**Hand-over after the visit to the regional flood-rescue service**

They want a battery-powered delivery multicopter that flies a slung bag to people cut off by water, and sends back live pictures. Boats take too long and helicopters cost too much. With the other services that buy through them, expect 150 aircraft a year.

**Load.** Up to 5 kg. The usual bag of life jackets weighs 1.5 kg, measures 300 wide, 150 thick and 240 mm tall, and hangs from a loop of 3 mm cord. It is dropped on command in the air, but the aircraft must also be able to land with it.

**Flight.** 17 minutes of hover with the usual bag, and 10 minutes with 5 kg. One failed motor or flight computer must not bring it down.

**Size.** It travels with rotors fitted in a bay 1.3 m square and 600 mm high. One person lifts it out, so 13 kg at most with battery but without bag.

**Camera.** A clear view, ahead and to both sides, from the horizon to straight down, with no undercarriage in the way.

**Ground handling.** Landings at up to twice its loaded weight. Battery changed without tools in two minutes. At night the crew must see which end is the front, and they want a stop control on the aircraft itself.

**Weather.** Outdoors, -15 to 50 °C, IP52.

**Cost.** We can sell this if it leaves the works at about €8,000, battery included.

**Who makes it.** We are a small-series aircraft and robot builder with our own machine shop, printers and electronics bench. The usual subcontractors are on call for castings, composites, plastics, sheet, tube, rubber, circuit boards and finishing.

## Design

**What the rotors must lift**

I size the power for an aircraft of 11.5 kg. That makes 13 kg with the usual bag and 16.5 kg with 5 kg, or 162 N. The pieces drawn already weigh 11.5 kg, and the cables bring about 0.4 kg more, a guess, so the airframe still has to lose weight. The failed-motor rule needs more than four rotors, and the 1.3 m bay limits how they can be spread.

**Eight rotors on four pods**

A plain four-rotor machine could swing 635 mm propellers in the bay, but it loses control when one motor stops. Eight rotors in a ring fit at about 360 mm. Their 0.81 m² of disc would hover on less power, but they need eight arms, sockets and spars, which the cost aim argues against.

I put two opposed rotors on each of four pods, 690 mm apart across and 654 mm along. The 450 mm discs stay 116 mm or more from the centreline, outside the 90 mm half-width of the fuselage. Four discs give 0.64 m², and I accept the loss of one rotor working in the other's wash.

Ideal hover power is T^1.5/√(2ρA): 1,150 W with the bag and 1,650 W with 5 kg. At about half efficiency overall that is 2,400 and 3,300 W. A 44.4 V, 20 Ah pack holds 888 Wh. Using 80 % of it gives 17.8 and 12.9 minutes.

**Motor torque and what is left of it**

Hover with 5 kg takes about 5,500 rpm, and the top speed is 7,300 rpm. Thrust goes with speed squared, so 1.76 times the loaded weight is available, or 71 N a pod. If one rotor stops, its partner can still give 0.88 of that pod's share. The opposite pod eases off and the other two make up the rest.

The motor peaks at 1.07 N m. At 5,500 rpm the propeller needs 1.07 × (5,500/7,300)² = 0.61 N m, against a continuous rating of 0.6. There is no thermal reserve at full payload. With one rotor stopped and one idling opposite, six need 0.61 × 8/6 = 0.81 N m each. Larger motors, rated for that at 50 °C, must replace these. A wider motor would cover the screws of its plate, and a longer one weighs more, so motor, pod and mass have to be worked out together.

**Wings that leave the fuselage free**

The battery is 340 mm long and must slide out at the tail, with the electronics drawer above it. Straight tubes through the body would block the drawer. Each of the four spars therefore starts 70 mm from the centreline, runs out along the wing and bends through 80° toward its pod. A 4 mm phenolic bulkhead with an opening for battery and drawer joins the two sides.

The spar is 28 × 1 mm 6061-T6 tube. At the outer rib, 71 N acts 243 mm out and 308 mm along, giving 17 N m of bending and 22 N m of torsion. With a section modulus of 553 mm³ that is about 46 MPa combined, against a yield of at least 240 MPa. Stiffness matters more. I estimate that the pods rock at 120 Hz or above, against 78 to 92 Hz from the rotors in hover. Full speed is 122 Hz, so that range needs a vibration test. The larger motors will lower the 120 Hz, and six rotors that carry the full load turn at 5,500 × √(8/6) = 6,350 rpm, or 106 Hz. The spars' stiffness must be worked out again for both.

**A shell for 150 aircraft a year**

Laid-up carbon skins would be lighter and stiffer, but each needs hours of hand work. The cost aim settles it: 1.5 mm polycarbonate, vacuum formed over a tool, routed and painted. Forming asks for an upper and a lower skin that leave their tools without undercuts. A bonded strip inside the seam locates one on the other and laps the joint.

The other processes follow quantity and shape:
- Pod barrels, arm sockets and the legs' cranks and links are turned or milled 6061.
- Rack, box, deck and gimbal plates are laser-cut 5052, some of them bent.
- Lenses, grille and antenna housings are resin prints.
- The flared feet take 600 like halves a year, enough to pay for an injection mould.

**Legs that leave the camera's view**

Fixed skids would hang across the side view. Each leg therefore swings out 67°. The raised skid's lowest edge is then 333 mm above the ground line, with the camera's centre at 286, and it stops about 38 mm short of the lower rotor.

When down, the legs hold the usual bag 53 mm off the ground. Legs 50 mm shorter would leave only 3 mm, and the bag would touch on rough ground or in a hard landing.

A servo that held the leg by its gears would take every landing in its teeth. Instead, a 29 mm crank and a 29 mm link stand nearly in line when the leg is down, with the knee 0.5 mm past centre against a stop. Twice the loaded weight is 162 N a leg, 126 mm outside the pivot, or 20 N m. The link acts 35 mm from the pivot and carries about 580 N. That force passes 1 mm from the crank's axis, so it presses the crank onto its stop with 0.6 N m.

The leg is 24 × 1 mm tube. With the landing on one of a skid's end sleeves it sees 15 N m sideways and 28 N m fore and aft, together 32 N m on 399 mm³, or 80 MPa. I allow 1.2 N m to raise the leg. The servo is rated at 2 and stalls at 6.

**Dropping the bag**

The cord lies over a 4.9 mm stainless pin across an 8 mm gap in a fork. The load acts across the pin, so the servo doesn't carry it. With friction of 0.2 at the cord and again in the bushes, 49 N of load needs about 20 N of pull while both bushes hold the pin. Once its tip has left the far one, a cord lying at the far cheek raises that to about 37 N. The linear servo gives 40 N, which is too close on a guessed friction. Its 15 mm stroke takes the tip 1 mm clear of the gap.

**Camera gimbal**

Three direct-drive motors of 0.02 N m carry the camera ball. A hollow counterweight opposite the camera nearly balances it about the roll axis. Four silicone mounts isolate the gimbal from the rack. The motors have no brakes, so the camera droops when switched off.

**Supply, signals and stop**

Full-payload hover draws 74 A, or 83 A near empty, through a plug rated for 120 A. All motors at peak take 8 × 23 = 184 A, under the battery's 200 A and the plug's 250 A peak; the larger motors must keep to both. Each speed controller has its own 30 A fuse. Both controllers of a pod sit inside it and give their heat to its metal, and the arm leads run inside the spars.

Two flight controllers can each drive all eight rotors, and the control board switches between them. A flood can take the mobile network down, so the modem also has a direct radio link with its own aerial. The crew's ground radio, to be packed with the aircraft, isn't in the model yet. A button in the tail's tip blocks the pulses and opens the battery's main switch. Ring lights are red in front and blue behind.

**Assembly and service**

Hard points, inner frame and harness go into the lower skin, then the upper skin closes it. Pods, legs and rack follow, then the drawer from the tail, the propellers, battery and hatch. Two captive knurled screws, a strap and a hand-pulled plug free the battery. Once the harness is unplugged, two screws release the drawer. Pods open with four screws at each end. The spars are bonded in, so a damaged one means cutting the shell.

**Check against the brief**

- Payload 5 kg: missed. Lift is enough at 1.76 times loaded weight, but the motors' rating falls short. Motor temperature is to be tested, above all at 50 °C.
- Hover: missed with the usual bag, and an aircraft lightened to 11.5 kg still just misses it at 50 °C. At 11.5 kg I calculate 17.8 and 12.9 minutes in mild air, to be tested, as the efficiency is a guess. At 50 °C thinner air takes 6 % more power, which leaves 16.8 minutes with the bag; better propellers, a larger battery within the same mass or another 0.15 kg off the airframe must make that up. At 13.4 kg, with larger motors and a parachute, the power grows by (14.9/13)^1.5 and (18.4/16.5)^1.5, which leaves 14.5 and 11.0 minutes.
- Failed motor or flight computer: missed, as the motors' rating falls short; otherwise provided for, to be flight tested. The single battery, plug and change-over board remain common points of failure. A parachute with its own power and trigger must be added; the trigger must first open the battery's main switch, or turning rotors could catch the lines. Its seat and the anchors for its lines have to be worked out; the bay leaves 40 mm above the rotors. The height it needs has to be tested.
- Bay: met, at about 1,150 × 1,105 × 560 mm.
- Mass: missed. To the 11.9 kg of pieces and cables, larger motors add about 0.5 kg and a parachute about 1 kg, both guesses. That makes 13.4 kg before the tail boom. The airframe must be lightened by about 1.9 kg and the boom's own weight, until all of it weighs 11.5 kg at most, for which power and hover are worked out. Which pieces can lose that has to be worked out. To be weighed.
- Landing with the bag: met, with 53 mm under the bag. At twice the loaded weight leg and skid bend by about 7 mm, which leaves 46 mm. A higher stone or stump still reaches the bag.
- Drop on command: provided for, to be tested under load with the cord at the far cheek. If the servo labours there, it needs a stronger one.
- Camera view: met from the horizon down while the aircraft is level. If it leans further than 5.6° to one side, that skid dips into the view; how much lower the camera must hang for side winds has to be worked out. Above about 5.6° the raised skids enter a side view, and straight down a wide lens also catches the bag.
- Live pictures: sent by the modem over the mobile network or, where that has failed, over its direct radio link, which also takes commands. Its range is to be tested with the bag under the aerials. Commands reach the flight controllers through the vision computer, so its failure would cut them off; what the controllers do then has to be set and tested.
- Landing at twice the weight: to be tested, above all the bonds into the wing and at the skids. With both legs sharing the load, the leg tube sees 80 MPa, the link 33 beside its bore and the skid at most 28 N m on 215 mm³, or about 130 MPa, all well under 240.
- Battery change: no tools needed; two minutes to be timed.
- Front seen at night: provided for by the ring colours; from how far they can be told apart is to be tested.
- Stop control: missed. A button is fitted, but it lies in a gap of about 230 mm between the rear discs. The radio command must come first. The discs reach 282 mm behind it, so a tail boom must carry the button past them; the bay leaves 195 mm. How the hatch's 1.5 mm skin can hold such a boom, and keep it from shaking at the rotors' frequencies, has to be worked out.
- IP52 and -15 to 50 °C: to be tested.
- €8,000: not costed; pieces, work and tools have to be added up before release. Formed skins, bent tube, flat sheet and four arms serve it.

The model that follows doesn't have the larger motors, parachute, tail boom, lighter airframe and ground radio yet. All five hold up its release.

design.py (build123d, millimetres) builds the pieces and their assembly, and ends with product, the parts list, where each made piece names the folder of its shop programs. Part 1 of 4:

FILE: design.py
"""Coaxial eight-rotor delivery drone: H-shaped airframe, retracting legs, payload rack, release and gimbal."""

import functools
import math

from build123d import *


# ---- Airframe. The nose points to -y.
POD_X, POD_Y, POD_Z = 345, 327, 419.5
DIHEDRAL, SWEEP = 3.5, 10  # the wings rise, and the arms splay from the fuselage's direction
ARM_D, STUB, TIP_TRIM = 38, 82, 0.4  # the skin ends STUB short of the pod's axis, and is trimmed upright
SKIN = 1.5
LAP, STRIP_T = 5, 0.8  # a strip inside the seam reaches so far into each skin
BOND = 0.15  # glue line
# x, crown z, keel z, flat on top, flat below, front edge y and z, rear edge y and z, fullness above and below
HULL = [(0, 459, 314, 2, 2, 283, 362, 270, 367, 2.08, 3.0),
        (22, 457, 314, 2, 2, 276, 362, 263, 367, 2.08, 3.0),
        (44, 451, 315, 2, 2, 253, 364, 241, 368, 2.08, 3.0),
        (62, 442, 317, 2, 2, 217, 367, 207, 371, 2.08, 2.9),
        (77, 433, 324, 2, 3, 169, 372, 162, 375, 2.05, 2.6),
        (87, 427, 337, 2, 6, 122, 379, 118, 381, 2.0, 2.3),
        (96, 424.5, 352, 2, 14, 87, 387, 86, 388, 2.0, 2.1),
        (110, 424, 360, 2, 23, 66, 394, 66, 394, 2.1, 2.0),
        (138, 425.8, 368, 3, 25, 55, 400, 55, 400, 2.2, 2.0),
        (170, 427.8, 377, 12, 25, 55, 404, 55, 404, 2.2, 2.0)]
# the arms' edges: x, y, heading, width of the round above and below, depth of the keel under the wing's plane
INNER = [(203, 66, 24, 27, 26, 25), (234, 87, 41, 22, 22, 22), (261, 117, 55, 20, 20, 20), (282, 154, 65, 19, 19, 19.3), (299, 199, 73, 18.5, 18.5, 19)]
OUTER = [(324, 0, 270, 19, 19, 19), (327, 62, 265, 19, 19, 19), (333, 125, 263, 19, 19, 19), (341, 187, 261, 18.5, 18.5, 19)]
PER_ROW, PER_RIB = 3, 16
HATCH_Y, HATCH_GAP = 150, 0.4  # the tail comes off for the battery
HATCH_SCREW, HATCH_SCREW_YAW, FERRULE_D = (75.5, 159, 378), 14, 5.5
HATCH_VENTS, VENT_D = [(x, y) for x in (-22, -11, 0, 11, 22) for y in (230, 241)], 8  # as much room as the grille's slots
FAN, FAN_Y, FAN_Z, FAN_HOLES, FAN_PLATE_T, STOP_LEAD = (40, 10), 222, 374, 32, 2, (29, 385, 6)  # fan: side and depth
(STOP_Y, STOP_Z), STOP_D, STOP_GRIP = HULL[0][7:9], 12, 2.8  # the stop button, in the tail's tip
# round a headlight: corners and the middles of its sides in turn
EYE = [(52, -212, 404), (38, -250, 391), (22, -273, 377), (36.5, -260, 378), (49.5, -240, 381), (51.5, -227, 393)]
EYE_R, EYE_BACK, EYE_YAW, EYE_RISE = 1.6, (37, -238, 382), 47, 35  # the middle of the lens's flat back, and the way it looks
EYE_BOARD, EYE_POCKET = (60, 26, 13, 1), (26, 6.4, 2.4)  # board: long side, short side, width, thickness
GRILLE, GRILLE_R, GRILLE_SLOTS = [(-31, -240), (-22.5, -265), (22.5, -265), (31, -240)], 5.2, 7
FORK_MOUTH, FORK_THROAT = (190, 300, 116, 8), (216, 291, 92, 8)  # apex x, base x, half base, corner radius
FUNNEL = [(-0.6, -0.07, 20), (2.6, 0.3, 28), (7.5, 0.63, 45), (14.5, 0.87, 66), (23, 0.99, 82), (32, 1.06, 86),
          (41, 1.12, 86), (50, 1.18, 86)]  # depth, share of the way to the throat, slope
LINER_T, LINER_FOOT, LINER_FOOT_TILT = 1.3, 42.4, 3.7  # the foot ends flush with the wing's underside
FORK_FOOT = (219.2, 292.8, 94.1, 9.5)  # the lower skin's opening, seen from above: a glue line round the liner's foot
STAR = [(172, 4), (214, 37), (249, 69), (279, 105), (305, 158), (313, 158), (308, 75), (306, 0)]
DOME_X, DOME_Y, DOME_W, DOME_WALL = (308, 348), 37, (-12, 21, 29.5), 1.6  # antenna housing: along the wing, half length, bottom, joint and top
RECEIVER, RECEIVER_X, DOME_LEAD_X, DOME_LEAD_HOLE = (24, 24, 11), 334, 314, 8

# ---- Inner frame
# The pods rock on these spars at 120 Hz or more, well above the rotors' 78 to 92 in hover.
SPAR_D, SPAR_WALL, SPAR_Y, SPAR_X, SPAR_R, SPAR_END = 28, 1, 19, 70, 220, 66
WEB_T, RIB_X, RIB_R, RIB_NOTCH = 4, (75, 102), 16.8, 7
DECK_T, TRAY_Z, DECK_Z, TUNNEL = 1.5, 327, 387, 53  # top of the tray, underside of the deck, half width
NOSE_Y, NOSE_T, TAB = -168, 3, 20
RAIL, RAIL_WALL, RAIL_X, RAIL_L = 5, 1.6, 55, 315  # the deck is a drawer in two channels, whose backs stand at RAIL_X
DECK_END, DECK_TONGUE, DECK_SCREW, LEAD_GRIP = 154, (35, -206), (59, 378), (6.2, 399.5, 9)  # ears and tab; tongue's half width and end; x, z and hole
DECK_TAB, EAR_W, EAR_Y, DRAWER_ROOM = 12.7, 9, 145.5, [(50, 380), (50, 423), (22, 436)]
# The harness lies in a bay on each side, clear of the drawer: its way through the wing bulkhead and through the tail frame
BAY_HOLE, BAY_NOTCH = (62, 404.5, 13, 22), [(45, 393), (68, 393), (68, 404), (63, 413), (45, 413)]
BATTERY, BATTERY_R, PAD_T, PAD_GAP, STRAP_Y = (104, 340, 59), 8, 5, 4, 164
POSTS = [(x, y) for x in (-35, 35) for y in (-60, 60)]
BOARD, BOARD_Y, BOARD_HOLES, STANDOFF_H, STACK_H = (96, 110, 1.6), 85, (44, 50), 6, 18  # the control board stands over the power board
ARM_PLUGS, ARM_PITCH, LEAD_AT, LEAD_EYE = (33, 19.5), 5.7, [(5, 32), (-5, 44)], 4.4  # power board: x of the front and rear arms' sockets; battery leads
PLUGS = {"side": (24, 55), "belly": (0, 55), "controller": (24, -55), "link": (0, -55),  # control board: at its edges
         "computer": (0, -32), "data": (0, 35), "battery": (11, 35), "hatch": (-11, 35)}  # and upright
EDGE_PINS, EDGE_PEG, ARM_PEG = {"side": 22, "belly": 12, "controller": 20, "link": 10}, (2.4, 1.65), (8.6, 3)  # JST PUD and Mega-Fit; pegs: from the edge, hole
PILOT, PILOT_Y, PILOT_FEET = (94.5, 44.3, 17.3), (-71, -117), [(x, y) for x in (-30, 30) for y in (-43, -145)]
DAMPER_D, DAMPER_H = 10, 8  # four of 1 N/mm under 165 g bounce at 25 Hz
COMPUTER, COMPUTER_Y = (70, 44, 18), -198
NOSE_WINDOW, NOSE_HOLE, STOP_WINDOW = (76, 343, 414), (47, 402, 8), (72, 342, 384)  # windows: width, bottom and top
PAD_H, PAD_UP, PAD_SQUEEZE, LANYARD = 62, 3.5, 1.5, (62, 356)

# ---- Pods
FLANGE_D, WAIST_D, BORE_D, POD_H, WAIST_H, SHELF, POD_WALL = 69, 46, 43, 68, 42, 2, 1.5
PLATE_T, PLATE_CHAMFER, PLATE_CIRCLE, MOTOR_CIRCLE = 3, 0.6, 62, 25  # motor base: four M3 on a 25 circle
WINDOW_R, WINDOW_W, WINDOW_ARC, PLATE_VENT, PLATE_RECESS = 30.2, 4.6, 52, (14, 1.4), (3.5, 0.6)
PHASE_HOLE, KEY_DEPTH = (-10, 6), 1.8  # in the upper plate: the motor's leads, and pockets for the carrier
FOOT_X, FOOT_Y, FOOT_SCREW, FOOT_BLEND, POD_HOLE = (14, 31), 24, (24, 14), [(31, 20), (24.5, 33)], 22  # blend: along the arm, radius
SOCKET_BORE, SOCKET_FLOOR, SPIGOT_D, SPIGOT_L, SPAR_SCREW_X, SPOT = 33, 64, 34.7, 10, 74, (10, 0.8)  # the socket's inside
MOTOR_D, MOTOR_H = 55, 32
RING_PLUG, KEY_HOLE = (22.5, -21), 2.7  # radius and angle on the ring's board; a hexagon key's way
RING_D, RING_H, RING_LAP, RING_BOARD_T, RING_BOARD_HOLE = 72, 9.5, 1.5, 1, 36  # the ring's board
ESC, ESC_HOLE, CARRIER_T, AIR_HOLE = (26, 58, 10), (9, 26), 3, (18.5, 12)
HUB_D, HUB_T, HUB_BORE, HUB_HOLES, CAP_T = 22, 4.4, 4, 12, 2  # hub: 4 centre hole, two M3 at 12
# a section every 15 from the axis: chord, thickness, blade angle, lead of the chord's middle
BLADE = [(16, 3.8, 0, 0), (17, 3.8, 0, 0), (24, 3.9, 10, 0), (36, 3.9, 19, -1), (44, 3.8, 22, -2), (46, 3.6, 19.3, -2), (45, 3.4, 16.3, -2), (43, 3.1, 14, -1.5),
         (40.5, 2.9, 12.4, -1), (37.5, 2.6, 11, -0.5), (34.5, 2.4, 9.9, 0), (31, 2.1, 9, 0), (27.5, 1.9, 8.3, 0), (23.5, 1.7, 7.7, 0), (18, 1.4, 7.1, -0.5), (8, 1.1, 6.7, -3)]
PROP_D, BLADE_EDGE, TOP_RPM = 450, 0.8, 7300
CORNERS = [(1, -1), (-1, -1), (-1, 1), (1, 1)]
PROP_ANGLES = [(52, 66), (-47, -56), (25, 2), (30, -25)]

# ---- Legs, for the side of +x; points are (x, z), and the ground lies at z = -50.3
SKID_X, SKID_Z, SKID_D, SKID_WALL, SKID_L, SLEEVE_D, SLEEVE_BORE, SLEEVE_L, END_RING = 223, -35.3, 18, 1, 440, 30, 17.6, 86, (28, 2)
SLEEVE_TAPER, SLEEVE_GROOVE = (8, 21), (4, 0.4)  # the inner end: length and diameter; six grooves: radius and depth
LEG_D, LEG_WALL, LEG_R, LEG_LEAN, LEG_STRAIGHT = 24, 1, 500, (30, 14.5), (33, 85)  # lean and straight: at the top and at the foot
TEE_L, TEE_H = 190, 70
FOOT_D, FOOT_BORE, FOOT_END, FOOT_SPIGOT, FOOT_PIN = 18, 14, 4, 28, 14  # the tube inside the tee
FLARE = [(2, 22, 150), (9, 22.6, 104), (17, 23.2, 70), (27, 23.7, 48), (40, 24, 33), (55, 24, 26), (70, 24, 24)]  # height, thickness, length
FLARE_ROOM = [(2, 15, 116), (9, 16.4, 86), (17, 17.2, 59), (27, 17.5, 40), (40, 17.6, 27), (55, 17.6, 20), (70, 17.6, 17.6)]
PIVOT, CRANK, KNEE, LUG = (97, 321), (143, 337), (131, 310.3), (118, 284)  # the knee stands 0.5 past centre
LEG_SWING, CRANK_SWING = 67, 73  # a raised skid stops 38 short of the lower rotors
KEEL_AT, KEEL_SLOPE = (140, 368.6), 15.8
BASE, BASE_DROP, BASE_SCREW, CHEEK_SCREW, LEAD_HOLE = (58, 50, 8), 0.5, (15, 16), 24, (0, 15, 10)
HARD_T, HARD_LIFT = 4, 2
CHEEK_T, CRANK_Y, CRANK_T, LINK_T, LEVER_R, HUB_R, HORN_R, HORN_HOLES = 4, 13, 4, 6, 5, 12, 10, 14
CRANK_BUSH, SERVO_SPACER, SERVO_GROMMET, CHEEK_DOWEL, DOWEL_DEPTH = (20, 22), 12, (4.5, 7, 1), 9.5, 6  # grommet: hole, flange and its height
JOURNAL_PLAY = 0.1  # comes off the drive crank's journal; its bush closes as it is pressed in
CHEEK = [(92, 316), (93, 328), (100, 340), (102, 351), (110, 359.5), (174, 377.6), (161.5, 347), (161.5, 329), (150, 315.5), (139, 316), (134, 322), (108, 322), (101, 315)]
CHEEK_WINDOW = [(121, 351), (162.5, 364), (157, 351)]
# the idler cheek's windows stop short of the upper crank post
FRONT_WINDOWS = [[(106, 338), (107.5, 347), (126, 347), (126, 338)], [(106, 326), (106, 334), (134, 334), (132, 326)],
                 [(140, 351), (140, 357), (162.5, 364), (157, 351)]]
SERVO, SERVO_HOLES = (40, 20, 36), [(x, y) for x in (-34, 14) for y in (-5, 5)]  # standard case, holes 48 by 10
HEEL, KNUCKLE_D, BUSH, SOCKET_SPIGOT, LEG_SCREW = 31, 12, (7, 6, 10, 1.3), 26, 6  # bushes and spigot
LEG_COLLAR = (9, 7)
PIN_D, DOWEL_SEAT, KNEE_HOLE, HORN_PILOT, SUNK_D, SPIGOT_BORE, SPIGOT_LEAD = 5, 3.98, 4.2, 6.1, 6.8, 13, 0.8
DOWEL_TIGHT, DOWEL_SLIP = 2.98, 3.02  # reamed for a 3 dowel
KNEE_D, KNEE_SEAT, WASHER_T, POST_SEAT, JOURNAL_D, STOP_AT = 7, 8, 0.8, 6, 4.96, 13
SADDLE_FLOOR, SADDLE_WALL, SADDLE_SPAN, SADDLE_CLASP, SADDLE_LEAD = 2.4, 5, 44, (2, 12), 17

# ---- Rack, release and gimbal
RACK_Z, RACK_T, RACK_X, RACK_Y, RACK_LOW, TONGUE, TONGUE_Y = 311, 2, 67.25, 72, 267, 21, (-176, 128)
BOX, BOX_Z, BOX_T, BOX_RELIEF, BOX_STANDOFF_D, THUMB = (117, 144, 42), 261, 1.5, 1, 7.1, (45, 276)
FORK, FORK_GAP, FORK_ROOF, FORK_CHAMFER, FORK_SCREWS, RELEASE_Z, RELEASE_STROKE = (20, 24, 16), 8, 3, 4, [(7, 8), (-7, -8)], 251, 15
RELEASE_X, RELEASE_D, RELEASE_SCREWS, MODEM_AT, MODEM_SCREWS = 38, 4.9, (41, 50), (0, 40), 30
PIN_HEAD, ROD_EYE, CROSS_PIN_X = (8, 12, 22, 6), 2.8, 18.5  # the pin's head: diameter, from, to and bore; the rod floats in it
PAYLOAD_BOARD, PAYLOAD_AT, PAYLOAD_HOLES = (66, 54, 1.6), (16, -40), (29, 23)
PAYLOAD_PLUGS = {"belly": (-14, 21.5), "modem": (-1, 22), "sensor": (8.5, 22), "release": (19, 22), "gimbal": (-28.5, 6)}
AERIALS, SENSOR_Y, BELLY_HOLE = [(-25, -56), (-46, -20)], 108, (-60, 92, 16)  # aerials: mobile network and direct link
BELLY_LEADS, BELLY_SEAL = [(-57.7, 95, 4), (-61.6, 89, 3)], (315, 10)  # x, y and diameter; their grommet: underside and length
BOX_INLET, RELEASE_LEAD = (-39, 24, 16), (47, 20, 10)  # holes that pass the plugs; their grommets are split
PAN_Y, GIMBAL_FEET, BRASS_L, GIMBAL_T = -150, (13, 18), 20, 2
GM_D, GM_H, GM_HOLES = 23, 14, 14  # gimbal motors
GM_SWING, GM_PEG, GM_PEG_R, GM_PEG_Z = 155, 2, 7, 8  # their hard stop: swing each way; the peg's diameter, radius and tip
ROLL_Z, ROLL_SAG, BALL_Y, BALL_D, BALL_OFF, BALL_WALL, LENS_D, CAN_L = 236, 28, -190, 47, 21, 1.8, 20, 27
# along the bag, bottom z, top z, half thickness
BAG = [(-158, 40, 150, 14), (-152, 16, 176, 40), (-135, 4, 192, 60), (-95, 3, 204, 72), (-50, 4, 216, 72), (-20, 26, 221, 65), (0, 42, 222, 54),
       (20, 35, 229, 65), (60, 21, 237, 72), (98, 26, 240, 68), (121, 38, 214, 54), (136, 58, 165, 32), (141, 75, 135, 12)]
BAG_LEAN, BAG_FULL, CORD_D = 0.08, 3.2, 3
TAPE = [(-168, -12.4, 184), (-146, -24, 181), (-124, -47, 176), (-90, -63, 168), (-45, -70, 157), (10, -71, 144), (50, -72, 138),
        (100, -70, 146), (128, -56, 151), (152, -30, 153), (175, -12.4, 155)]

CLEAR, CLOSE = {2: 2.4, 3: 3.4, 4: 4.5}, {3: 3.1, 4: 4.1}
PITCH, THREAD_DEPTH = {2: 0.4, 3: 0.5, 4: 0.7}, 9
LOW, HIGH = (Align.CENTER, Align.CENTER, Align.MIN), (Align.CENTER, Align.CENTER, Align.MAX)
SIGNS = [(1, 1), (-1, 1), (-1, -1), (1, -1)]
UP, DOWN, FORE, AFT = (0, 0, 1), (0, 0, -1), (0, -1, 0), (0, 1, 0)


def sin(degrees):
    return math.sin(math.radians(degrees))


def cos(degrees):
    return math.cos(math.radians(degrees))


def heading(a, b):
    return math.degrees(math.atan2(b[1] - a[1], b[0] - a[0]))


RISE = sin(DIHEDRAL) / cos(DIHEDRAL)
WING = Pos(POD_X, 0, POD_Z) * Rot(0, -DIHEDRAL, 0) * Pos(-POD_X, 0, 0)
SIDES = [Rot(0, 0, 0), Rot(0, 0, 180)]
UPRIGHT, OVER = Rot(90, 0, 0), Rot(180, 0, 0)
KEEL = Pos(KEEL_AT[0], 0, KEEL_AT[1]) * Rot(0, -KEEL_SLOPE, 0)
SPAR_BEND = 90 - SWEEP
SPAR_RUN = (POD_Y - SPAR_Y - SPAR_R * (1 - cos(SPAR_BEND))) / cos(SWEEP)  # from the end of the bend to the pod's axis
SPAR_ROOT = POD_X - SPAR_RUN * sin(SWEEP) - SPAR_R * sin(SPAR_BEND)  # where the bend begins
LEG_FOOT = Pos(SKID_X, 0, SKID_Z) * Rot(0, -LEG_LEAN[1], 0)
LEG_TOP = LEG_FOOT * Pos(-LEG_R, 0, TEE_H + LEG_STRAIGHT[1]) * Rot(0, LEG_LEAN[1] - LEG_LEAN[0], 0) * Pos(LEG_R, 0, LEG_STRAIGHT[0])
CRANK_L, LINK_L, CRANK_ANGLE = math.dist(CRANK, KNEE), math.dist(KNEE, LUG), heading(CRANK, KNEE)
CRANK_POSTS = [CRANK, *(tuple((Pos(*CRANK) * Rot(0, 0, CRANK_ANGLE - turn) * Pos(STOP_AT, side * (LEVER_R + JOURNAL_D / 2))).position)[:2]
                        for turn, side in ((0, 1), (CRANK_SWING, -1)))]
SADDLE_Z = HARD_LIFT + HARD_T + BOND
CHEEK_Y = BASE[1] / 2
PAN_Z = RACK_Z - RACK_T - BRASS_L - DAMPER_H - GIMBAL_T
BATTERY_Y = NOSE_Y + PAD_GAP
RAIL_Z = DECK_Z + RAIL / 2 - RAIL_WALL


# ---------------------------------------------------------------- The airframe's surface
# Three rounded bands (front, rear, outer) run round the airframe; flat lands close it above and below.

def between(rows, t):
    """The row at t, on smooth curves through the given rows that never overshoot them."""
    k = min(max(int(t), 0), len(rows) - 2)
    u, out = t - k, []
    for column in zip(*rows):
        d = [b - a for a, b in zip(column, column[1:])]
        m = [d[0] if i == 0 else d[-1] if i == len(d) else 2 * d[i - 1] * d[i] / (d[i - 1] + d[i]) if d[i - 1] * d[i] > 0 else 0 for i in (k, k + 1)]
        out.append(column[k] + u * (m[0] + u * (3 * d[k] - 2 * m[0] - m[1] + u * (m[0] + m[1] - 2 * d[k]))))
    return out


def oval(turn, full):
    """The point at that angle on a unit oval: full is 2 for a circle, and more for a squarer one."""
    r = (abs(cos(turn)) ** full + abs(sin(turn)) ** full) ** (-1 / full)
    return r * cos(turn), r * sin(turn)


def wing_z(x):
    return POD_Z + (x - POD_X) * RISE


@functools.cache
def band(which):
    """Rows of one band: edge x, y and z, heading, widths above and below, heights above and below, fullness above and below, lean."""
    r = ARM_D / 2

    def arm_row(x, y, way, above, below, keel):
        drop = (keel - r) / 2
        return x, y, wing_z(x) - drop, way, above, below, r + drop, keel - drop, 2, 2, RISE

    def tip_row(side):
        x, y = POD_X - STUB * sin(SWEEP) + side * r * cos(SWEEP), POD_Y - STUB * cos(SWEEP) - side * r * sin(SWEEP)
        return arm_row(x, y, 180 + 90 * side - SWEEP, r - 0.5, r - 0.5, r)

    if which == "outer":
        rows = [arm_row(*row) for row in OUTER] + [tip_row(1)]
        x, y, z, way, *rest = rows[1]
        return [(x, -y, z, 540 - way, *rest), *rows]
    k = 5 if which == "front" else 7
    rows = [(h[0], h[k], h[k + 1], 0, h[k] - h[3], h[k] - h[4], h[1] - h[k + 1], h[k + 1] - h[2], h[9], h[10], 0) for h in HULL]
    return [(-rows[1][0], *rows[1][1:]), *rows, *(arm_row(*row) for row in INNER), tip_row(-1)]


@functools.cache
def band_row(which, t):
    return between(band(which), t + 1)


def skin_point(which, t, turn, side):
    x, y, z, way, wide_above, wide_below, above, below, full_above, full_below, lean = band_row(which, t)
    wide, high, full = (wide_above, above, full_above) if side > 0 else (wide_below, -below, full_below)
    out, up = oval(turn, full)
    dx, dy, dz = wide * (1 - out) * sin(way), -wide * (1 - out) * cos(way), high * up
    return Vector(x + dx - dz * lean, y + dy, z + dz + dx * RISE)


@functools.cache
def rib_normals(which, t, side):
    """Points from the band's edge to its crest, each with its inward normal."""
    out, step = [], 1e-3
    for turn in (90 * j / PER_RIB for j in range(PER_RIB + 1)):
        along = skin_point(which, t + step, turn, side) - skin_point(which, t - step, turn, side)
        up = skin_point(which, t, turn + step, side) - skin_point(which, t, turn - step, side)
        out.append((skin_point(which, t, turn, side), (along / step).cross(up / step).normalized() * (-side if which == "outer" else side)))
    return out


def rib(key, side, depth):
    """The same, so deep under the outside. key: band, place along it, sign of x, sign of y."""
    which, t, sx, sy = key
    points = [p + n * depth for p, n in rib_normals(which, t, side)]
    return [Vector(round(p.X, 3) * sx, round(p.Y, 3) * sy, round(p.Z, 3)) for p in points]


def middle_limb(rows):
    """Pairs of ribs through the fuselage and along both wings, out to that row."""
    return [tuple((which, abs(k) / PER_ROW, -1 if k < 0 else 1, sy) for which, sy in (("front", -1), ("rear", 1))) for k in range(-rows * PER_ROW, rows * PER_ROW + 1)]


FORK_ROW = len(HULL) + 1
ARM_LIMBS = [[((which, FORK_ROW + k / PER_ROW, sx, sy), ("outer", k / PER_ROW, sx, sy)) for k in range(len(OUTER) * PER_ROW + 1)]
             for sx in (1, -1) for which, sy in (("front", -1), ("rear", 1))]
FORK_KEYS = [(*front[0], rear[0][0]) for front, rear in (ARM_LIMBS[:2], ARM_LIMBS[2:])]


def curve(points):
    return Edge.make_spline(points, parameters=list(range(len(points))))


def arch(a, b):
    """Up one rib, across the land and down the other."""
    return [curve(a), Edge.make_line(a[-1], b[-1]), curve(b[::-1])]


def closed(*runs):
    """One wire of these runs of edges, joined by straight lines."""
    return Wire([edge for run, after in zip(runs, runs[1:] + runs[:1]) for edge in (*run, Edge.make_line(run[-1] @ 1, after[0] @ 0))])


def airframe_faces(section):
    return [face for limb in (middle_limb(FORK_ROW), *ARM_LIMBS) for face in Shell.make_loft([section(*pair) for pair in limb]).faces()]


def skin_half(side):
    """The upper (1) or lower (-1) skin before it is trimmed."""
    across = lambda a, b, depth: arch(rib(a, side, depth), rib(b, side, depth))
    faces = airframe_faces(lambda a, b: closed(across(a, b, 0), across(b, a, SKIN)))
    faces += [Face(Wire.make_polygon([rib(key, side, depth)[-1] for key in keys])) for keys in FORK_KEYS for depth in (0, SKIN)]
    faces += [Face.make_surface_from_curves(*edges) for arm in ARM_LIMBS for edges in zip(across(*arm[-1], 0), across(*arm[-1], SKIN))]
    return Solid(Shell(faces))


@functools.cache
def fuselage(depth):
    """The solid fuselage, so deep under the outside."""
    pairs, sections = middle_limb(7), []
    for pair in pairs:
        ribs = [rib(key, side, depth) for side in (1, -1) for key in pair]
        if pair in (pairs[0], pairs[-1]):
            ribs = [[Vector(ribs[0][0].X, p.Y, p.Z) for p in points] for points in ribs]
        sections.append(Wire(arch(ribs[0], ribs[1]) + arch(ribs[3], ribs[2])))
    return Solid.make_loft(sections)


def slab(y0, y1, half=100):
    """The fuselage's room between two stations."""
    return Solid.make_box(2 * half, y1 - y0, 250, Plane((-half, y0, 250)))


def prism(face, z0=250, z1=500):
    return Solid.extrude(Pos(0, 0, z0) * face, (0, 0, z1 - z0))


def grown(points, by):
    """A polygon with round corners, larger all round."""
    return Face(Wire.make_polygon([p[:2] for p in points]).offset_2d(by))


def rounded(points, radius):
    face = Face(Wire.make_polygon(points))
    return face.fillet_2d(radius, face.vertices())


def both_sides(points):
    """An outline from its right half, which is given from below."""
    return [*points, *((-x, y) for x, y in points[::-1])]


def mortise(width, height):
    """A square hole with its corners relieved for the router."""
    with BuildSketch() as hole:
        Rectangle(width, height)
        with GridLocations(width - 1.2, height - 1.2, 2, 2):
            Circle(1.1)
    return hole.sketch


def tunnel(*more):
    """The way for battery, rails and drawer through a frame, in x and z."""
    floor = TRAY_Z - DECK_T - BOND
    pieces = [Pos(0, (floor + RAIL_Z) / 2) * mortise(2 * (TUNNEL + BOND), RAIL_Z - floor),
              Pos(0, RAIL_Z) * mortise(2 * (RAIL_X + BOND), RAIL + 2 * BOND), rounded(both_sides(DRAWER_ROOM), 3)]
    with BuildSketch() as opening:
        for piece in (*pieces, *more):
            add(piece)
    return opening.sketch


def fork_outline(share, by=0.0):
    """The three-cornered opening in the fork, between its mouth (0) and its throat (1)."""
    apex, base, half, radius = (a + (b - a) * share for a, b in zip(FORK_MOUTH, FORK_THROAT))
    wire = rounded([(apex, 0), (base, -half), (base, half)], radius).outer_wire()
    return Face(wire.offset_2d(by) if by else wire)


def eye_plane(sx):
    """The flat back of a headlight lens: y toward its lower corner, z outward."""
    out = Vector(sx * sin(EYE_YAW) * cos(EYE_RISE), -cos(EYE_YAW) * cos(EYE_RISE), sin(EYE_RISE))
    along = Vector(EYE[2][0] - EYE[0][0], *(sx * (b - a) for a, b in zip(EYE[0][1:], EYE[2][1:])))
    return Plane((sx * EYE_BACK[0], *EYE_BACK[1:]), x_dir=along - out * along.dot(out), z_dir=out)


def eye_outline(sx, by):
    """A headlight on that plane: three arcs, grown all round."""
    points = [tuple(eye_plane(sx).to_local_coords(Vector(sx * x, y, z)))[:2] for x, y, z in EYE + EYE[:1]]
    return Face(Wire([Edge.make_three_point_arc(*points[k:k + 3]) for k in (0, 2, 4)]).offset_2d(by))


def eye_prism(sx, by):
    return eye_plane(sx) * prism(eye_outline(sx, by), -4, 25)


def seen_from_above(place, x, y, z):
    return tuple((place * Pos(x, y, z)).position)[:2]


# x, y and diameter: the receivers' leads above; below the hard points' bosses, the servos' leads, the payload posts and the belly cable
UPPER_HOLES = [(*seen_from_above(side * WING, DOME_LEAD_X, 0, ARM_D / 2), DOME_LEAD_HOLE) for side in SIDES]
LOWER_HOLES = [*((*seen_from_above(side * KEEL, sx * BASE_SCREW[0], sy * BASE_SCREW[1], 0.8), 10) for side in SIDES for sx, sy in SIGNS),
               *((*seen_from_above(side * KEEL, *LEAD_HOLE[:2], 0.8), LEAD_HOLE[2] + 2) for side in SIDES), *((x, y, 8) for x, y in POSTS), BELLY_HOLE]
ARM_TIPS = [Pos(sx * POD_X, sy * POD_Y) * Rot(0, 0, heading((0, 0), (-sx * sin(SWEEP), -sy * cos(SWEEP)))) * Pos(STUB + TIP_TRIM, 0) for sx, sy in CORNERS]


def upper_openings():
    """Outlines, seen from above, of what is routed out of the upper skin."""
    fork = Pos(-ARM_D / 2 * RISE, 0) * fork_outline(0, 1.2)
    return [side * fork for side in SIDES]


def lower_openings():
    apex, base, half, radius = FORK_FOOT
    fork = rounded([(apex, 0), (base, -half), (base, half)], radius)
    return [side * fork for side in SIDES] + [grown(GRILLE, GRILLE_R)]


def trimmed_skin(side, openings, holes, windows=()):
    tips = [tip * Pos(-5, 0) * Face.make_rect(10, 2 * ARM_D) for tip in ARM_TIPS]
    holes = [Pos(x, y) * Face(Wire.make_circle(d / 2)) for x, y, d in holes]
    with BuildPart() as skin:
        add(skin_half(side))
        add([slab(HATCH_Y, 300), *map(prism, openings + holes + tips), *windows], mode=Mode.SUBTRACT)
    return skin.part


def make_upper_skin():
    return trimmed_skin(1, upper_openings(), UPPER_HOLES, [eye_prism(sx, EYE_R) for sx in (1, -1)])


def make_lower_skin():
    return trimmed_skin(-1, lower_openings(), LOWER_HOLES)


def seam_section(which, t, sx, sy):
    """Across the strip that lies inside both skins at that place of a band: its outer and its inner edge."""
    def point(side, share, depth):
        turn, step = math.degrees(share * LAP / band_row(which, t)[6 if side > 0 else 7]), 1e-3
        along = skin_point(which, t + step, turn, side) - skin_point(which, t - step, turn, side)
        up = skin_point(which, t, turn + step, side) - skin_point(which, t, turn - step, side)
        p = skin_point(which, t, turn, side) + (along / step).cross(up / step).normalized() * (-side if which == "outer" else side) * depth
        return Vector(p.X * sx, p.Y * sy, p.Z)

    outer, inner = ([point(*place, depth) for place in ((-1, 1), (-1, 0.5), (1, 0), (1, 0.5), (1, 1))] for depth in (SKIN + BOND, SKIN + BOND + STRIP_T))
    return curve(outer), curve(inner)


def seam_strip(which, first, last, sx, sy):
    """Bonded inside the lower skin, it stands up as a lip that places the upper skin and laps the seam. first and last count ribs along the band."""
    mirrored = (lambda k: (-1 if k < 0 else 1, sy)) if which != "outer" else (lambda k: (sx, -1 if k < 0 else 1))
    sections = [seam_section(which, abs(k) / PER_ROW, *(mirrored(k) if first < 0 else (sx, sy))) for k in range(first, last + 1)]
    sides = Shell.make_loft([closed([outer], [inner.reversed()]) for outer, inner in sections]).faces()
    return Solid(Shell([*sides, *(Face.make_surface_from_curves(*end) for end in (sections[0], sections[-1]))]))


INNER_END, OUTER_END = (FORK_ROW + len(OUTER)) * PER_ROW - 1, len(OUTER) * PER_ROW - 1


def make_nose_strip():
    return seam_strip("front", -10, 10, 1, -1)


def make_front_strip(sx):
    return seam_strip("front", 13, INNER_END, sx, -1)


def make_rear_strip(sx):
    return seam_strip("rear", 14, INNER_END, sx, 1)


def make_outer_strip():
    return seam_strip("outer", -OUTER_END, OUTER_END, 1, 1)


def hatch_screw_places():
    """At the outside of the hatch, with z pointing out."""
    x, y, z = HATCH_SCREW
    places = []
    for sx in (1, -1):
        way = Vector(sx * cos(HATCH_SCREW_YAW), sin(HATCH_SCREW_YAW), 0)
        spot = max((p for p, n in fuselage(0).find_intersection_points(Axis((sx * x, y, z), way))), key=way.dot)
        places.append(Plane(spot + way * 0.15, z_dir=way).location)
    return places


def make_hatch():
    screws = hatch_screw_places()
    with BuildPart() as hatch:
        add(fuselage(0) & slab(HATCH_Y + HATCH_GAP, 300))
        add(fuselage(SKIN), mode=Mode.SUBTRACT)
        with Locations(*screws):
            Cylinder(FERRULE_D / 2, 10, mode=Mode.SUBTRACT)
        with Locations(*((x, y, 310) for x, y in HATCH_VENTS)):
            Cylinder(VENT_D / 2, 40, align=LOW, mode=Mode.SUBTRACT)
        with Locations(Pos(0, STOP_Y, STOP_Z) * UPRIGHT):
            Cylinder(STOP_D / 2 + 0.1, 10, mode=Mode.SUBTRACT)
    return hatch.part


TAIL_FRAME, TAIL_WEB = (HATCH_Y - 8, HATCH_Y + 14), 2.4
SEAL_AT, SEAL_FLOOR, SEAL_T = (HATCH_Y + 1, HATCH_Y + 4), 3, 2.2
DECK_SCREWS = [Pos(sx * DECK_SCREW[0], DECK_END, DECK_SCREW[1]) * Rot(-90, 0, 0) for sx in (1, -1)]


def make_tail_frame():
    """Bonded into the fuselage; carries tray and rails, holds the drawer shut, and the hatch slips over its collar."""
    screws, outside = hatch_screw_places(), fuselage(SKIN + BOND) & slab(*TAIL_FRAME)
    hollow = fuselage(4.2) & slab(TAIL_FRAME[0] + TAIL_WEB, 200)
    groove = slab(*SEAL_AT) - fuselage(SEAL_FLOOR)
    opening = tunnel(*(rounded([(sx * x, z) for x, z in BAY_NOTCH[::sx]], 2) for sx in (1, -1)))
    with BuildPart() as room:
        add(hollow)
        with Locations(*screws):
            Cylinder(4.5, 10, align=HIGH, mode=Mode.SUBTRACT)
    with BuildPart() as frame:
        add(outside)
        add([room.part, groove], mode=Mode.SUBTRACT)
        with Locations((0, SEAL_AT[1] + 1.2, 345)):
            Box(200, 20, 60, align=(Align.CENTER, Align.MIN, Align.MAX), mode=Mode.SUBTRACT)
        with BuildSketch(Plane.XZ.offset(-TAIL_FRAME[0])):
            add(opening)
        extrude(amount=-TAIL_WEB - 1, mode=Mode.SUBTRACT)
        with Locations(Pos(LANYARD[0], TAIL_FRAME[0], LANYARD[1]) * UPRIGHT):
            Cylinder(CLEAR[3] / 2, 2 * TAIL_WEB + 1, mode=Mode.SUBTRACT)
        with Locations(*DECK_SCREWS):
            Cylinder(4.5, DECK_END - TAIL_FRAME[0] - 1, align=HIGH)
            Cylinder(2, 20, mode=Mode.SUBTRACT)
        with Locations(*screws):
            Cylinder(2, 8.5, align=HIGH, mode=Mode.SUBTRACT)
    return frame.part


def make_hatch_seal():
    with BuildPart() as seal:
        add(fuselage(SEAL_FLOOR - SEAL_T) & slab(SEAL_AT[0] + 0.4, SEAL_AT[1] - 0.4))
        add(fuselage(SEAL_FLOOR), mode=Mode.SUBTRACT)
    return seal.part


def lens(sx):
    back = eye_plane(sx)
    with BuildPart() as glass:
        add(fuselage(0) & eye_prism(sx, EYE_R - BOND))
        add(fuselage(SKIN + BOND) & eye_prism(sx, EYE_R + 4))
        split(bisect_by=back)
        with BuildSketch(back):
            SlotOverall(*EYE_POCKET[:2])
        extrude(amount=EYE_POCKET[2], mode=Mode.SUBTRACT)
    return glass.part


def make_right_lens():
    return lens(1)


def make_left_lens():
    return lens(-1)


def make_headlight_board():
    long, short, width, thick = EYE_BOARD
    with BuildPart() as board:
        with BuildSketch() as plan:
            Polygon((-long / 2, -width / 2), (long / 2, -width / 2), (long / 2, 3 - width / 2), (short / 2, width / 2),
                    (-short / 2, width / 2), (-long / 2, 3 - width / 2), align=None)
            fillet(plan.vertices(), 1)
        extrude(amount=thick)
    return board.part


def make_grille():
    with BuildPart() as grille:
        add(fuselage(0) & prism(grown(GRILLE, GRILLE_R - BOND), 300, 358))
        add(fuselage(SKIN + BOND) & prism(grown(GRILLE, GRILLE_R + 3), 300, 358))
        add(fuselage(4.2), mode=Mode.SUBTRACT)
        with BuildSketch(Plane.XY.offset(300)):
            with Locations((0, (GRILLE[0][1] + GRILLE[1][1]) / 2)), GridLocations(7, 0, GRILLE_SLOTS, 1):
                SlotOverall(20, 3.6, rotation=90)
        extrude(amount=60, mode=Mode.SUBTRACT)
    return grille.part


def make_dust_screen():
    """Lies on the grille's back, and is brushed or blown clean through its slots."""
    with BuildPart() as screen:
        add(fuselage(4.25) & prism(grown(GRILLE, GRILLE_R + 1), 300, 358))
        add(fuselage(4.75), mode=Mode.SUBTRACT)
    return screen.part


def funnel(wall):
    """The air in the fork's opening, grown by wall; z = 0 is the top of the liner."""
    rows = [between(FUNNEL, k / 2) for k in range(2 * len(FUNNEL) - 1)]
    return Solid.make_loft([(Pos(0, 0, -depth - wall * cos(slope)) * fork_outline(share, wall * sin(slope))).outer_wire() for depth, share, slope in rows])


LINER_END = Plane(((FORK_THROAT[0] + FORK_THROAT[1]) / 2, 0, -LINER_FOOT), z_dir=(-sin(LINER_FOOT_TILT), 0, cos(LINER_FOOT_TILT)))


def star():
    with BuildSketch() as flange:
        with BuildLine():
            Spline(*STAR[:5])
            TangentArc(STAR[4], STAR[5], tangent=(0.25, 1))
            Spline(*STAR[5:], tangents=[(-0.1, -1), (0, -1)])
            TangentArc(STAR[0], (STAR[0][0] - 1.5, 0), tangent=(-1, -0.9))
            mirror(about=Plane.XZ)
        make_face()
    return flange.face()


def make_fork_liner():
    """The dark inlay: a funnel through the fork, with a three-pointed flange on top of the wing."""
    outline = star()
    with BuildPart() as liner:
        add(funnel(LINER_T))
        split(bisect_by=Plane.XY.offset(-LINER_T), keep=Keep.BOTTOM)
        extrude(outline, amount=LINER_T, dir=(0, 0, -1))
        add(funnel(0), mode=Mode.SUBTRACT)
        split(bisect_by=LINER_END)
    return liner.part


def outer_band_room():
    """The wing's outer edge beside the antenna housing, with a glue line."""
    (x, *_), (next_x, next_y, *_) = OUTER[:2]
    radius = next_y ** 2 / (2 * (next_x - x))
    return Pos(x + radius, 0, 0) * Solid.make_torus(radius + ARM_D / 2, ARM_D / 2 + 0.35)


def dome_plan(inset):
    return Pos(sum(DOME_X) / 2, 0) * rounded([(sx * ((DOME_X[1] - DOME_X[0]) / 2 - inset), sy * (DOME_Y - inset)) for sx, sy in SIGNS], 5 - inset)


def make_antenna_housing():
    def tub(inset):
        with BuildPart() as shape:
            add(prism(dome_plan(inset), DOME_W[0] + inset, DOME_W[1] + inset))
            with BuildSketch(Plane.XZ):
                with Locations((DOME_X[1] - 50, DOME_W[0] + 40)):
                    RectangleRounded(100.4 - 2 * inset, 79.6 - 2 * inset, 20 - inset)
            extrude(amount=50, both=True, mode=Mode.INTERSECT)
        return shape.part

    outside, inside = tub(0), tub(DOME_WALL)
    with BuildPart() as housing:
        add(outside)
        add([inside, outer_band_room()], mode=Mode.SUBTRACT)
    return housing.part


def make_antenna_lid():
    """Slopes down toward the wing and to both ends; two short lips set it in the housing."""
    def roof(inset):
        with BuildPart() as shape:
            add(prism(dome_plan(inset), DOME_W[1] - inset, DOME_W[2] - inset))
            with BuildSketch(Plane.YZ):
                Polygon((-40, 0), (40, 0), (40, DOME_W[1] + 3.5 - inset), (0, DOME_W[1] + 17 - inset), (-40, DOME_W[1] + 3.5 - inset), align=None)
            extrude(amount=400, mode=Mode.INTERSECT)
            split(bisect_by=Plane((DOME_X[0], 0, DOME_W[1] + 3 - inset), z_dir=(-0.4, 0, 1)), keep=Keep.BOTTOM)
        return shape.part

    outside, inside = roof(0), roof(DOME_WALL)
    with BuildPart() as lid:
        add(outside)
        add(inside, mode=Mode.SUBTRACT)
        with Locations(*((DOME_X[1] - 12, sy * (DOME_Y - DOME_WALL - BOND - 0.8), DOME_W[1] - 2) for sy in (1, -1))):
            Box(12, 1.6, 6.6, align=LOW)
    return lid.part


# ---------------------------------------------------------------- Inner frame

def spar_place(run):
    """On the spar's centre line in the wing's plane, so far round the bend (0 to 1), with x along it."""
    return Pos(SPAR_ROOT, SPAR_Y + SPAR_R) * Rot(0, 0, SPAR_BEND * run) * Pos(0, -SPAR_R)


def spar_path():
    with BuildLine() as path:
        root = Line((SPAR_X, SPAR_Y), (SPAR_ROOT, SPAR_Y))
        bend = JernArc(root @ 1, root % 1, SPAR_R, SPAR_BEND)
        PolarLine(bend @ 1, SPAR_RUN - SPAR_END, SPAR_BEND)
    return path.wire()


SPAR_START = Plane((SPAR_X, SPAR_Y, 0), z_dir=(1, 0, 0))


def make_spar():
    """Runs from the fuselage along the wing and round into the pod's socket."""
    path = spar_path()
    with BuildPart() as spar:
        with BuildSketch(SPAR_START):
            Circle(SPAR_D / 2)
            Circle(SPAR_D / 2 - SPAR_WALL, mode=Mode.SUBTRACT)
        sweep(path=path)
        tip = spar_place(1) * Pos(SPAR_RUN - SPAR_SCREW_X, 0)
        with Locations(tip, tip * UPRIGHT):
            Cylinder(CLOSE[4] / 2, 2 * SPAR_D, mode=Mode.SUBTRACT)
    return spar.part


def bent_strip(points, thick):
    """The section of a bent sheet from its outside corners, which turn anticlockwise; the inner radius is one thickness."""
    outside = [Vector(*p) for p in points]
    normals = [Vector(0, 0, 1).cross((b - a).normalized()) * thick for a, b in zip(outside, outside[1:])]
    inside = [p + shift for p, shift in zip(outside, [normals[0], *(a + b for a, b in zip(normals, normals[1:])), normals[-1]])]
    face = Face(Wire.make_polygon(outside + inside[::-1]))
    for corners, radius in ((outside, 2 * thick), (inside, thick)):
        face = face.fillet_2d(radius, [v for v in face.vertices() if any((Vector(v) - c).length < 1e-4 for c in corners[1:-1])])
    return face


def on_keel(along, up):
    """x and z of a point that is measured from the leg's seat under the wing."""
    p = (KEEL * Pos(along, 0, up)).position
    return p.X, p.Z


def make_wing_bulkhead():
    """Stands across the fuselage and carries the wings' moment over the battery."""
    def crest(side):
        points = [rib(front, side, SKIN + BOND)[-1] for front, rear in middle_limb(len(HULL) - 1)]
        return [(p.X, p.Z) for p in points]

    start, roof = -BASE[0] / 2 - 0.5, SADDLE_Z + SADDLE_FLOOR + BOND
    seat = [on_keel(s, h) for s, h in ((start, -3), (start, roof), (50, roof), (50, -3))]
    opening, slot = tunnel(), mortise(WEB_T + 0.2, 2 * RIB_R + 0.2)
    with BuildPart() as web:
        with BuildSketch():
            with BuildLine():
                crown, keel = Spline(*crest(1)), Spline(*crest(-1))
                Line(crown @ 0, keel @ 0)
                Line(crown @ 1, keel @ 1)
            make_face()
            add(opening, mode=Mode.SUBTRACT)
            for sx in (1, -1):
                add(Face(Wire.make_polygon([(sx * x, z) for x, z in seat])), mode=Mode.SUBTRACT)
                with Locations(*((sx * x, wing_z(x) - drop) for x, drop in zip(RIB_X, (0, RIB_NOTCH)))):
                    add(slot, mode=Mode.SUBTRACT)
                with Locations((sx * 70, 362), (sx * 126, 398), (sx * 152, 403)):
                    Circle(9, mode=Mode.SUBTRACT)
                with Locations((sx * BAY_HOLE[0], BAY_HOLE[1])):
                    RectangleRounded(*BAY_HOLE[2:], 3, mode=Mode.SUBTRACT)
        extrude(amount=WEB_T)
    return web.part


def make_spar_rib():
    """The outer rib is lifted until its notch takes the bulkhead's upper edge, which bears the wing's lift."""
    with BuildPart() as yoke:
        with BuildSketch():
            SlotCenterToCenter(2 * SPAR_Y, 2 * RIB_R)
            with GridLocations(2 * SPAR_Y, 0, 2, 1):
                Circle(SPAR_D / 2 + 0.2, mode=Mode.SUBTRACT)
            with Locations((0, RIB_R)):
                Rectangle(WEB_T + 0.3, 2 * RIB_NOTCH, mode=Mode.SUBTRACT)
        extrude(amount=WEB_T)
    return yoke.part


def inner_section(y):
    """What a frame fills of the fuselage there, in x and z."""
    plane = Plane.XZ.offset(-y)
    return plane.to_local_coords(section(fuselage(SKIN + BOND), plane).face())


def make_nose_bulkhead():
    """The battery's front stop; carries the ends of tray and rails, and the drawer's tongue passes its window."""
    outline, seat, (width, low, high) = inner_section(NOSE_Y - NOSE_T), mortise(RAIL + 2 * BOND, RAIL + 2 * BOND), NOSE_WINDOW
    with BuildPart() as plate:
        with BuildSketch():
            add(outline)
            with Locations((0, TRAY_Z - DECK_T / 2)), GridLocations(60, 0, 2, 1):
                SlotCenterToCenter(TAB, DECK_T + 0.3, mode=Mode.SUBTRACT)
            with Locations((0, RAIL_Z)), GridLocations(2 * RAIL_X - RAIL, 0, 2, 1):
                add(seat, mode=Mode.SUBTRACT)
            with Locations((0, NOSE_HOLE[1])), GridLocations(2 * NOSE_HOLE[0], 0, 2, 1):
                Circle(NOSE_HOLE[2] / 2, mode=Mode.SUBTRACT)
            with Locations((0, (low + high) / 2)):
                RectangleRounded(width, high - low, 6, mode=Mode.SUBTRACT)
        extrude(amount=NOSE_T, dir=(0, 0, 1))
    return plate.part


def make_battery_stop():
    """Bonded into the hatch, which pushes the battery with it into the stop pad; it is open above, for plug, handle and harness."""
    outline, (width, low, high) = inner_section(BATTERY_Y + BATTERY[1] + NOSE_T), STOP_WINDOW
    with BuildPart() as plate:
        with BuildSketch():
            add(outline)
            with Locations((0, low)):
                RectangleRounded(width, 100, 6, align=(Align.CENTER, Align.MIN), mode=Mode.SUBTRACT)
            with Locations((0, high)):
                Rectangle(200, 100, align=(Align.CENTER, Align.MIN), mode=Mode.SUBTRACT)
            with Locations(LANYARD):
                Circle(CLEAR[3] / 2, mode=Mode.SUBTRACT)
        extrude(amount=NOSE_T, dir=(0, 0, 1))
    return plate.part


FAN_SCREWS = [(side * FAN_HOLES / 2, FAN_Z + side * FAN_HOLES / 2) for side in (1, -1)]


def make_fan_plate():
    """Shuts off the hatch's tip, so that the fan draws air from the grille along the battery and out of the vents."""
    outline = inner_section(FAN_Y)
    with BuildPart() as plate:
        with BuildSketch():
            add(outline)
            for centres, d in (([(0, FAN_Z)], FAN[0] - 3), (FAN_SCREWS, CLEAR[3]), ([(-STOP_LEAD[0], STOP_LEAD[1])], STOP_LEAD[2])):
                with Locations(*centres):
                    Circle(d / 2, mode=Mode.SUBTRACT)
        extrude(amount=FAN_PLATE_T, dir=(0, 0, 1))
    return plate.part


def make_battery_tray():
    """Two tabs go into the nose bulkhead; the strap goes round its tongue."""
    with BuildPart() as tray:
        with BuildSketch():
            with Locations((0, NOSE_Y)):
                Rectangle(2 * TUNNEL, TAIL_FRAME[0] + TAIL_WEB - NOSE_Y, align=(Align.CENTER, Align.MIN))
                with GridLocations(60, 0, 2, 1):
                    Rectangle(TAB, NOSE_T, align=(Align.CENTER, Align.MAX))
            with Locations((0, STRAP_Y - 14)):
                RectangleRounded(64, 48, 4)
            with Locations(*POSTS):
                Circle(7.1 / 2, mode=Mode.SUBTRACT)
            for y, length in ((-115, 80), (108, 56)):
                with Locations((0, y)), GridLocations(44, 0, 2, 1):
                    RectangleRounded(36, length, 8, mode=Mode.SUBTRACT)
        extrude(amount=DECK_T)
    return tray.part


def make_deck_rail():
    """A channel along z, open toward +y."""
    with BuildPart() as rail:
        with BuildSketch():
            Rectangle(RAIL, RAIL, align=(Align.CENTER, Align.MIN))
            with Locations((0, RAIL_WALL)):
                Rectangle(RAIL - 2 * RAIL_WALL, RAIL, align=(Align.CENTER, Align.MIN), mode=Mode.SUBTRACT)
        extrude(amount=RAIL_L)
    return rail.part


BOARD_FEET = [(sx * BOARD_HOLES[0], BOARD_Y + sy * BOARD_HOLES[1]) for sx, sy in SIGNS]
COMPUTER_SCREWS = [(sx * (COMPUTER[0] / 2 - 5), COMPUTER_Y) for sx in (1, -1)]
DECK_BEND = DECK_END - DECK_T


def deck_floor():
    """The drawer as far as its bends. Its front corners lead it into the rails and press into the stop pad; the computer hangs under its tongue."""
    (half, tip), front, wide = DECK_TONGUE, NOSE_Y + PAD_T - PAD_SQUEEZE, DECK_SCREW[0] + EAR_W / 2
    with BuildSketch() as floor:
        Polygon(*both_sides([(half - 3, tip), (half, tip + 3), (half, front), (TUNNEL - 4, front), (TUNNEL, front + 8), (TUNNEL, EAR_Y), (wide, EAR_Y), (wide, DECK_BEND)]), align=None)
        for holes, d in ((BOARD_FEET + PILOT_FEET, 4.2), (COMPUTER_SCREWS, CLEAR[3])):
            with Locations(*holes):
                Circle(d / 2, mode=Mode.SUBTRACT)
        for y, length in ((-94, 80), (BOARD_Y, 84), (-4, 60)):
            with Locations((0, y)), GridLocations(46, 0, 2, 1):
                RectangleRounded(38, length, 8, mode=Mode.SUBTRACT)
    return floor.sketch


def deck_tab():
    """Bent up at the drawer's back, it grips the battery's leads: x across, y up from the deck's underside."""
    x, z, d = LEAD_GRIP
    with BuildSketch() as tab:
        with Locations((0, 2 * DECK_T)):
            Rectangle(2 * DECK_TAB, z - DECK_Z - 2 * DECK_T + DECK_TAB - x, align=(Align.CENTER, Align.MIN))
        fillet(tab.vertices().group_by(Axis.Y)[-1], 4)
        with Locations((0, z - DECK_Z)), GridLocations(2 * x, 0, 2, 1):
            Circle(d / 2, mode=Mode.SUBTRACT)
    return tab.sketch


def deck_ears():
    """Bent down beside the battery, they take the drawer's screws."""
    x, z = DECK_SCREW
    with BuildSketch() as ears:
        with Locations((0, -DECK_T)), GridLocations(2 * x, 0, 2, 1):
            Rectangle(EAR_W, DECK_Z - DECK_T - z + EAR_W / 2, align=(Align.CENTER, Align.MAX))
        fillet(ears.vertices().group_by(Axis.Y)[0], 2)
        with Locations((0, z - DECK_Z)), GridLocations(2 * x, 0, 2, 1):
            Circle(CLEAR[3] / 2, mode=Mode.SUBTRACT)
    return ears.sketch


def make_deck():
    floor, uprights, back = deck_floor(), [deck_tab(), deck_ears()], DECK_END + DECK_T
    with BuildPart() as deck:
        extrude(floor, amount=DECK_T, dir=(0, 0, 1))
        with BuildSketch(Plane.YZ):
            add(bent_strip([(back - 5, 0), (back, 0), (back, 4)], DECK_T))
        extrude(amount=DECK_TAB, both=True)
        with BuildSketch(*(Plane.YZ.offset(sx * DECK_SCREW[0]) for sx in (1, -1))):
            add(bent_strip([(back, DECK_T - 4), (back, DECK_T), (back - 5, DECK_T)], DECK_T))
        extrude(amount=EAR_W / 2, both=True)
        with BuildSketch(Plane.XZ.offset(-back)):
            add(uprights)
        extrude(amount=DECK_T)
    return deck.part

def make_damped_plate():
    with BuildPart() as plate:
        with BuildSketch():
            with Locations((0, sum(PILOT_Y) / 2)):
                RectangleRounded(72, 114, 6)
            with Locations(*PILOT_FEET):
                Circle(CLEAR[3] / 2, mode=Mode.SUBTRACT)
            with Locations(*((0, y) for y in PILOT_Y)):
                RectangleRounded(40, 28, 6, mode=Mode.SUBTRACT)
        extrude(amount=DECK_T)
    return plate.part


def circuit_board(size, holes, more=()):
    """more: x, y and diameter of the holes for leads and for the sockets' pegs."""
    with BuildPart() as board:
        with BuildSketch():
            RectangleRounded(*size[:2], 3)
            with GridLocations(2 * holes[0], 2 * holes[1], 2, 2):
                Circle(1.6, mode=Mode.SUBTRACT)
            for x, y, d in more:
                with Locations((x, y)):
                    Circle(d / 2, mode=Mode.SUBTRACT)
        extrude(amount=size[2])
    return board.part


def pegs(name):
    """The holes for the two pegs of that socket at a board's edge, and of its twin on the other side."""
    (x, y), (inset, d) = PLUGS[name], EDGE_PEG
    return [(middle + side * (EDGE_PINS[name] / 2 - 0.1), y - math.copysign(inset, y), d) for middle in {x, -x} for side in (1, -1)]


def make_power_board():
    """Measures the battery's current and shares it, through a fuse each, among the eight speed controllers."""
    arms = [(side * x, BOARD[1] / 2 - ARM_PEG[0], ARM_PEG[1]) for x in ARM_PLUGS for side in (1, -1)]
    return circuit_board(BOARD, BOARD_HOLES, [*((x, y, LEAD_EYE) for x, y in LEAD_AT), *arms, *pegs("link")])


def make_control_board():
    """Makes the low voltages, and switches all pulses from the first flight controller to the second when the first one's heartbeat ends."""
    return circuit_board(BOARD, BOARD_HOLES, [peg for name in EDGE_PINS for peg in pegs(name)])


def make_payload_board():
    """Supplies modem, gimbal, release and landing sensor, and hands on their signals."""
    return circuit_board(PAYLOAD_BOARD, PAYLOAD_HOLES)


def make_stop_pad():
    """The battery and the drawer's shoulders both press into it."""
    with BuildPart() as pad:
        with BuildSketch():
            RectangleRounded(96, PAD_H, 3, align=(Align.CENTER, Align.MIN))
            with Locations((0, NOSE_WINDOW[1] - TRAY_Z - PAD_UP)):
                RectangleRounded(NOSE_WINDOW[0], PAD_H, 6, align=(Align.CENTER, Align.MIN), mode=Mode.SUBTRACT)
        extrude(amount=PAD_T)
    return pad.part


# ---------------------------------------------------------------- Pods: z is the rotor axis, the arm lies toward +x

def make_pod_barrel():
    r, top, waist = FLANGE_D / 2, POD_H / 2, WAIST_H / 2
    with BuildSketch() as pocket:
        Circle(r - POD_WALL)
        with PolarLocations(PLATE_CIRCLE / 2, 4, 45):
            Circle(3.6, mode=Mode.SUBTRACT)
        fillet(pocket.vertices().filter_by(lambda v: abs(math.hypot(v.X, v.Y) - r + POD_WALL) < 0.01 and min(abs(v.X), abs(v.Y)) > 1), 3.3)
    with BuildPart() as barrel:
        with BuildSketch(Plane.XZ):
            upper = [(WAIST_D / 2, waist), (r - 1, waist), (r, waist + 1), (r, top), (BORE_D / 2, top)]
            Polygon(*((x, -z) for x, z in upper[::-1]), *upper, align=None)
        revolve(axis=Axis.Z)
        for side in (1, -1):
            extrude(Pos(0, 0, side * (waist + SHELF)) * pocket.face(), amount=top, dir=(0, 0, side), mode=Mode.SUBTRACT)
        with Locations((0, 0, top), OVER * Pos(0, 0, top)), PolarLocations(PLATE_CIRCLE / 2, 4, 45):
            Hole(1.5, THREAD_DEPTH)
        with Locations((FOOT_SCREW[0], 0)), GridLocations(0, 2 * FOOT_SCREW[1], 1, 2):
            Cylinder(CLEAR[3] / 2, POD_H, mode=Mode.SUBTRACT)
        with Locations(Rot(0, 90, 0)):
            Cylinder(POD_HOLE / 2, r, align=LOW, mode=Mode.SUBTRACT)
    return barrel.part


SOCKET_SHOULDER, SPAR_SEAT = STUB, SPAR_D + 0.2
SOCKET_END = SOCKET_SHOULDER + SPIGOT_L
SPAR_SCREWS = [Pos(SPAR_SCREW_X, 0) * Rot(turn, 0, 0) * Pos(0, 0, ARM_D / 2 - SPOT[1]) for turn in (0, 90, -90)]


def make_arm_socket():
    """Its foot lies on the barrel's waist between the flanges; its stub takes the spar and the skin."""
    r, seat, shoulder = ARM_D / 2, SPAR_SEAT / 2, SOCKET_SHOULDER
    with BuildPart() as socket:
        with BuildSketch():
            Polygon((FOOT_X[0], 0), (SOCKET_END, 0), (SOCKET_END, SPIGOT_D / 2 - 1), (SOCKET_END - 1, SPIGOT_D / 2), (shoulder, SPIGOT_D / 2),
                    (shoulder, r), (FOOT_X[1], r), *FOOT_BLEND, (FOOT_X[0], FOOT_BLEND[-1][1]), align=None)
        revolve(axis=Axis.X)
        Box(3 * SOCKET_END, 2 * FOOT_Y, WAIST_H - 0.1, mode=Mode.INTERSECT)
        with BuildSketch():
            Polygon((0, 0), (SOCKET_END, 0), (SOCKET_END, seat + 0.6), (SOCKET_END - 0.6, seat), (SOCKET_FLOOR, seat),
                    (SOCKET_FLOOR, SOCKET_BORE / 2), (0, SOCKET_BORE / 2), align=None)
        revolve(axis=Axis.X, mode=Mode.SUBTRACT)
        Cylinder(WAIST_D / 2 + 0.05, POD_H, mode=Mode.SUBTRACT)
        with Locations((0, 0, WAIST_H / 2), OVER * Pos(0, 0, WAIST_H / 2)), Locations((FOOT_SCREW[0], 0)), GridLocations(0, 2 * FOOT_SCREW[1], 1, 2):
            Cylinder(1.5, THREAD_DEPTH, align=HIGH, mode=Mode.SUBTRACT)
        with Locations(*SPAR_SCREWS):
            Cylinder(SPOT[0] / 2, 5, align=LOW, mode=Mode.SUBTRACT)
            Cylinder(2, 10, align=HIGH, mode=Mode.SUBTRACT)
    return socket.part


def plate_blank():
    """What both motor plates share; the motor stands on z = 0. The vents in the rim lie under the plate, out of the rain."""
    with BuildPart() as plate:
        Cylinder(FLANGE_D / 2, PLATE_T, align=HIGH)
        chamfer(plate.edges().filter_by(GeomType.CIRCLE).sort_by(Axis.Z)[-1], PLATE_CHAMFER)
        for circle in (PLATE_CIRCLE, MOTOR_CIRCLE):
            with PolarLocations(circle / 2, 4, 45):
                Cylinder(CLEAR[3] / 2, PLATE_T, align=HIGH, mode=Mode.SUBTRACT)
        with BuildSketch(Plane.XY.offset(-PLATE_T)):
            with PolarLocations(WINDOW_R - 1.5, 4):
                RectangleRounded(10, PLATE_VENT[0], 1.5, align=(Align.MIN, Align.CENTER))
        extrude(amount=PLATE_VENT[1], mode=Mode.SUBTRACT)
    return plate.part
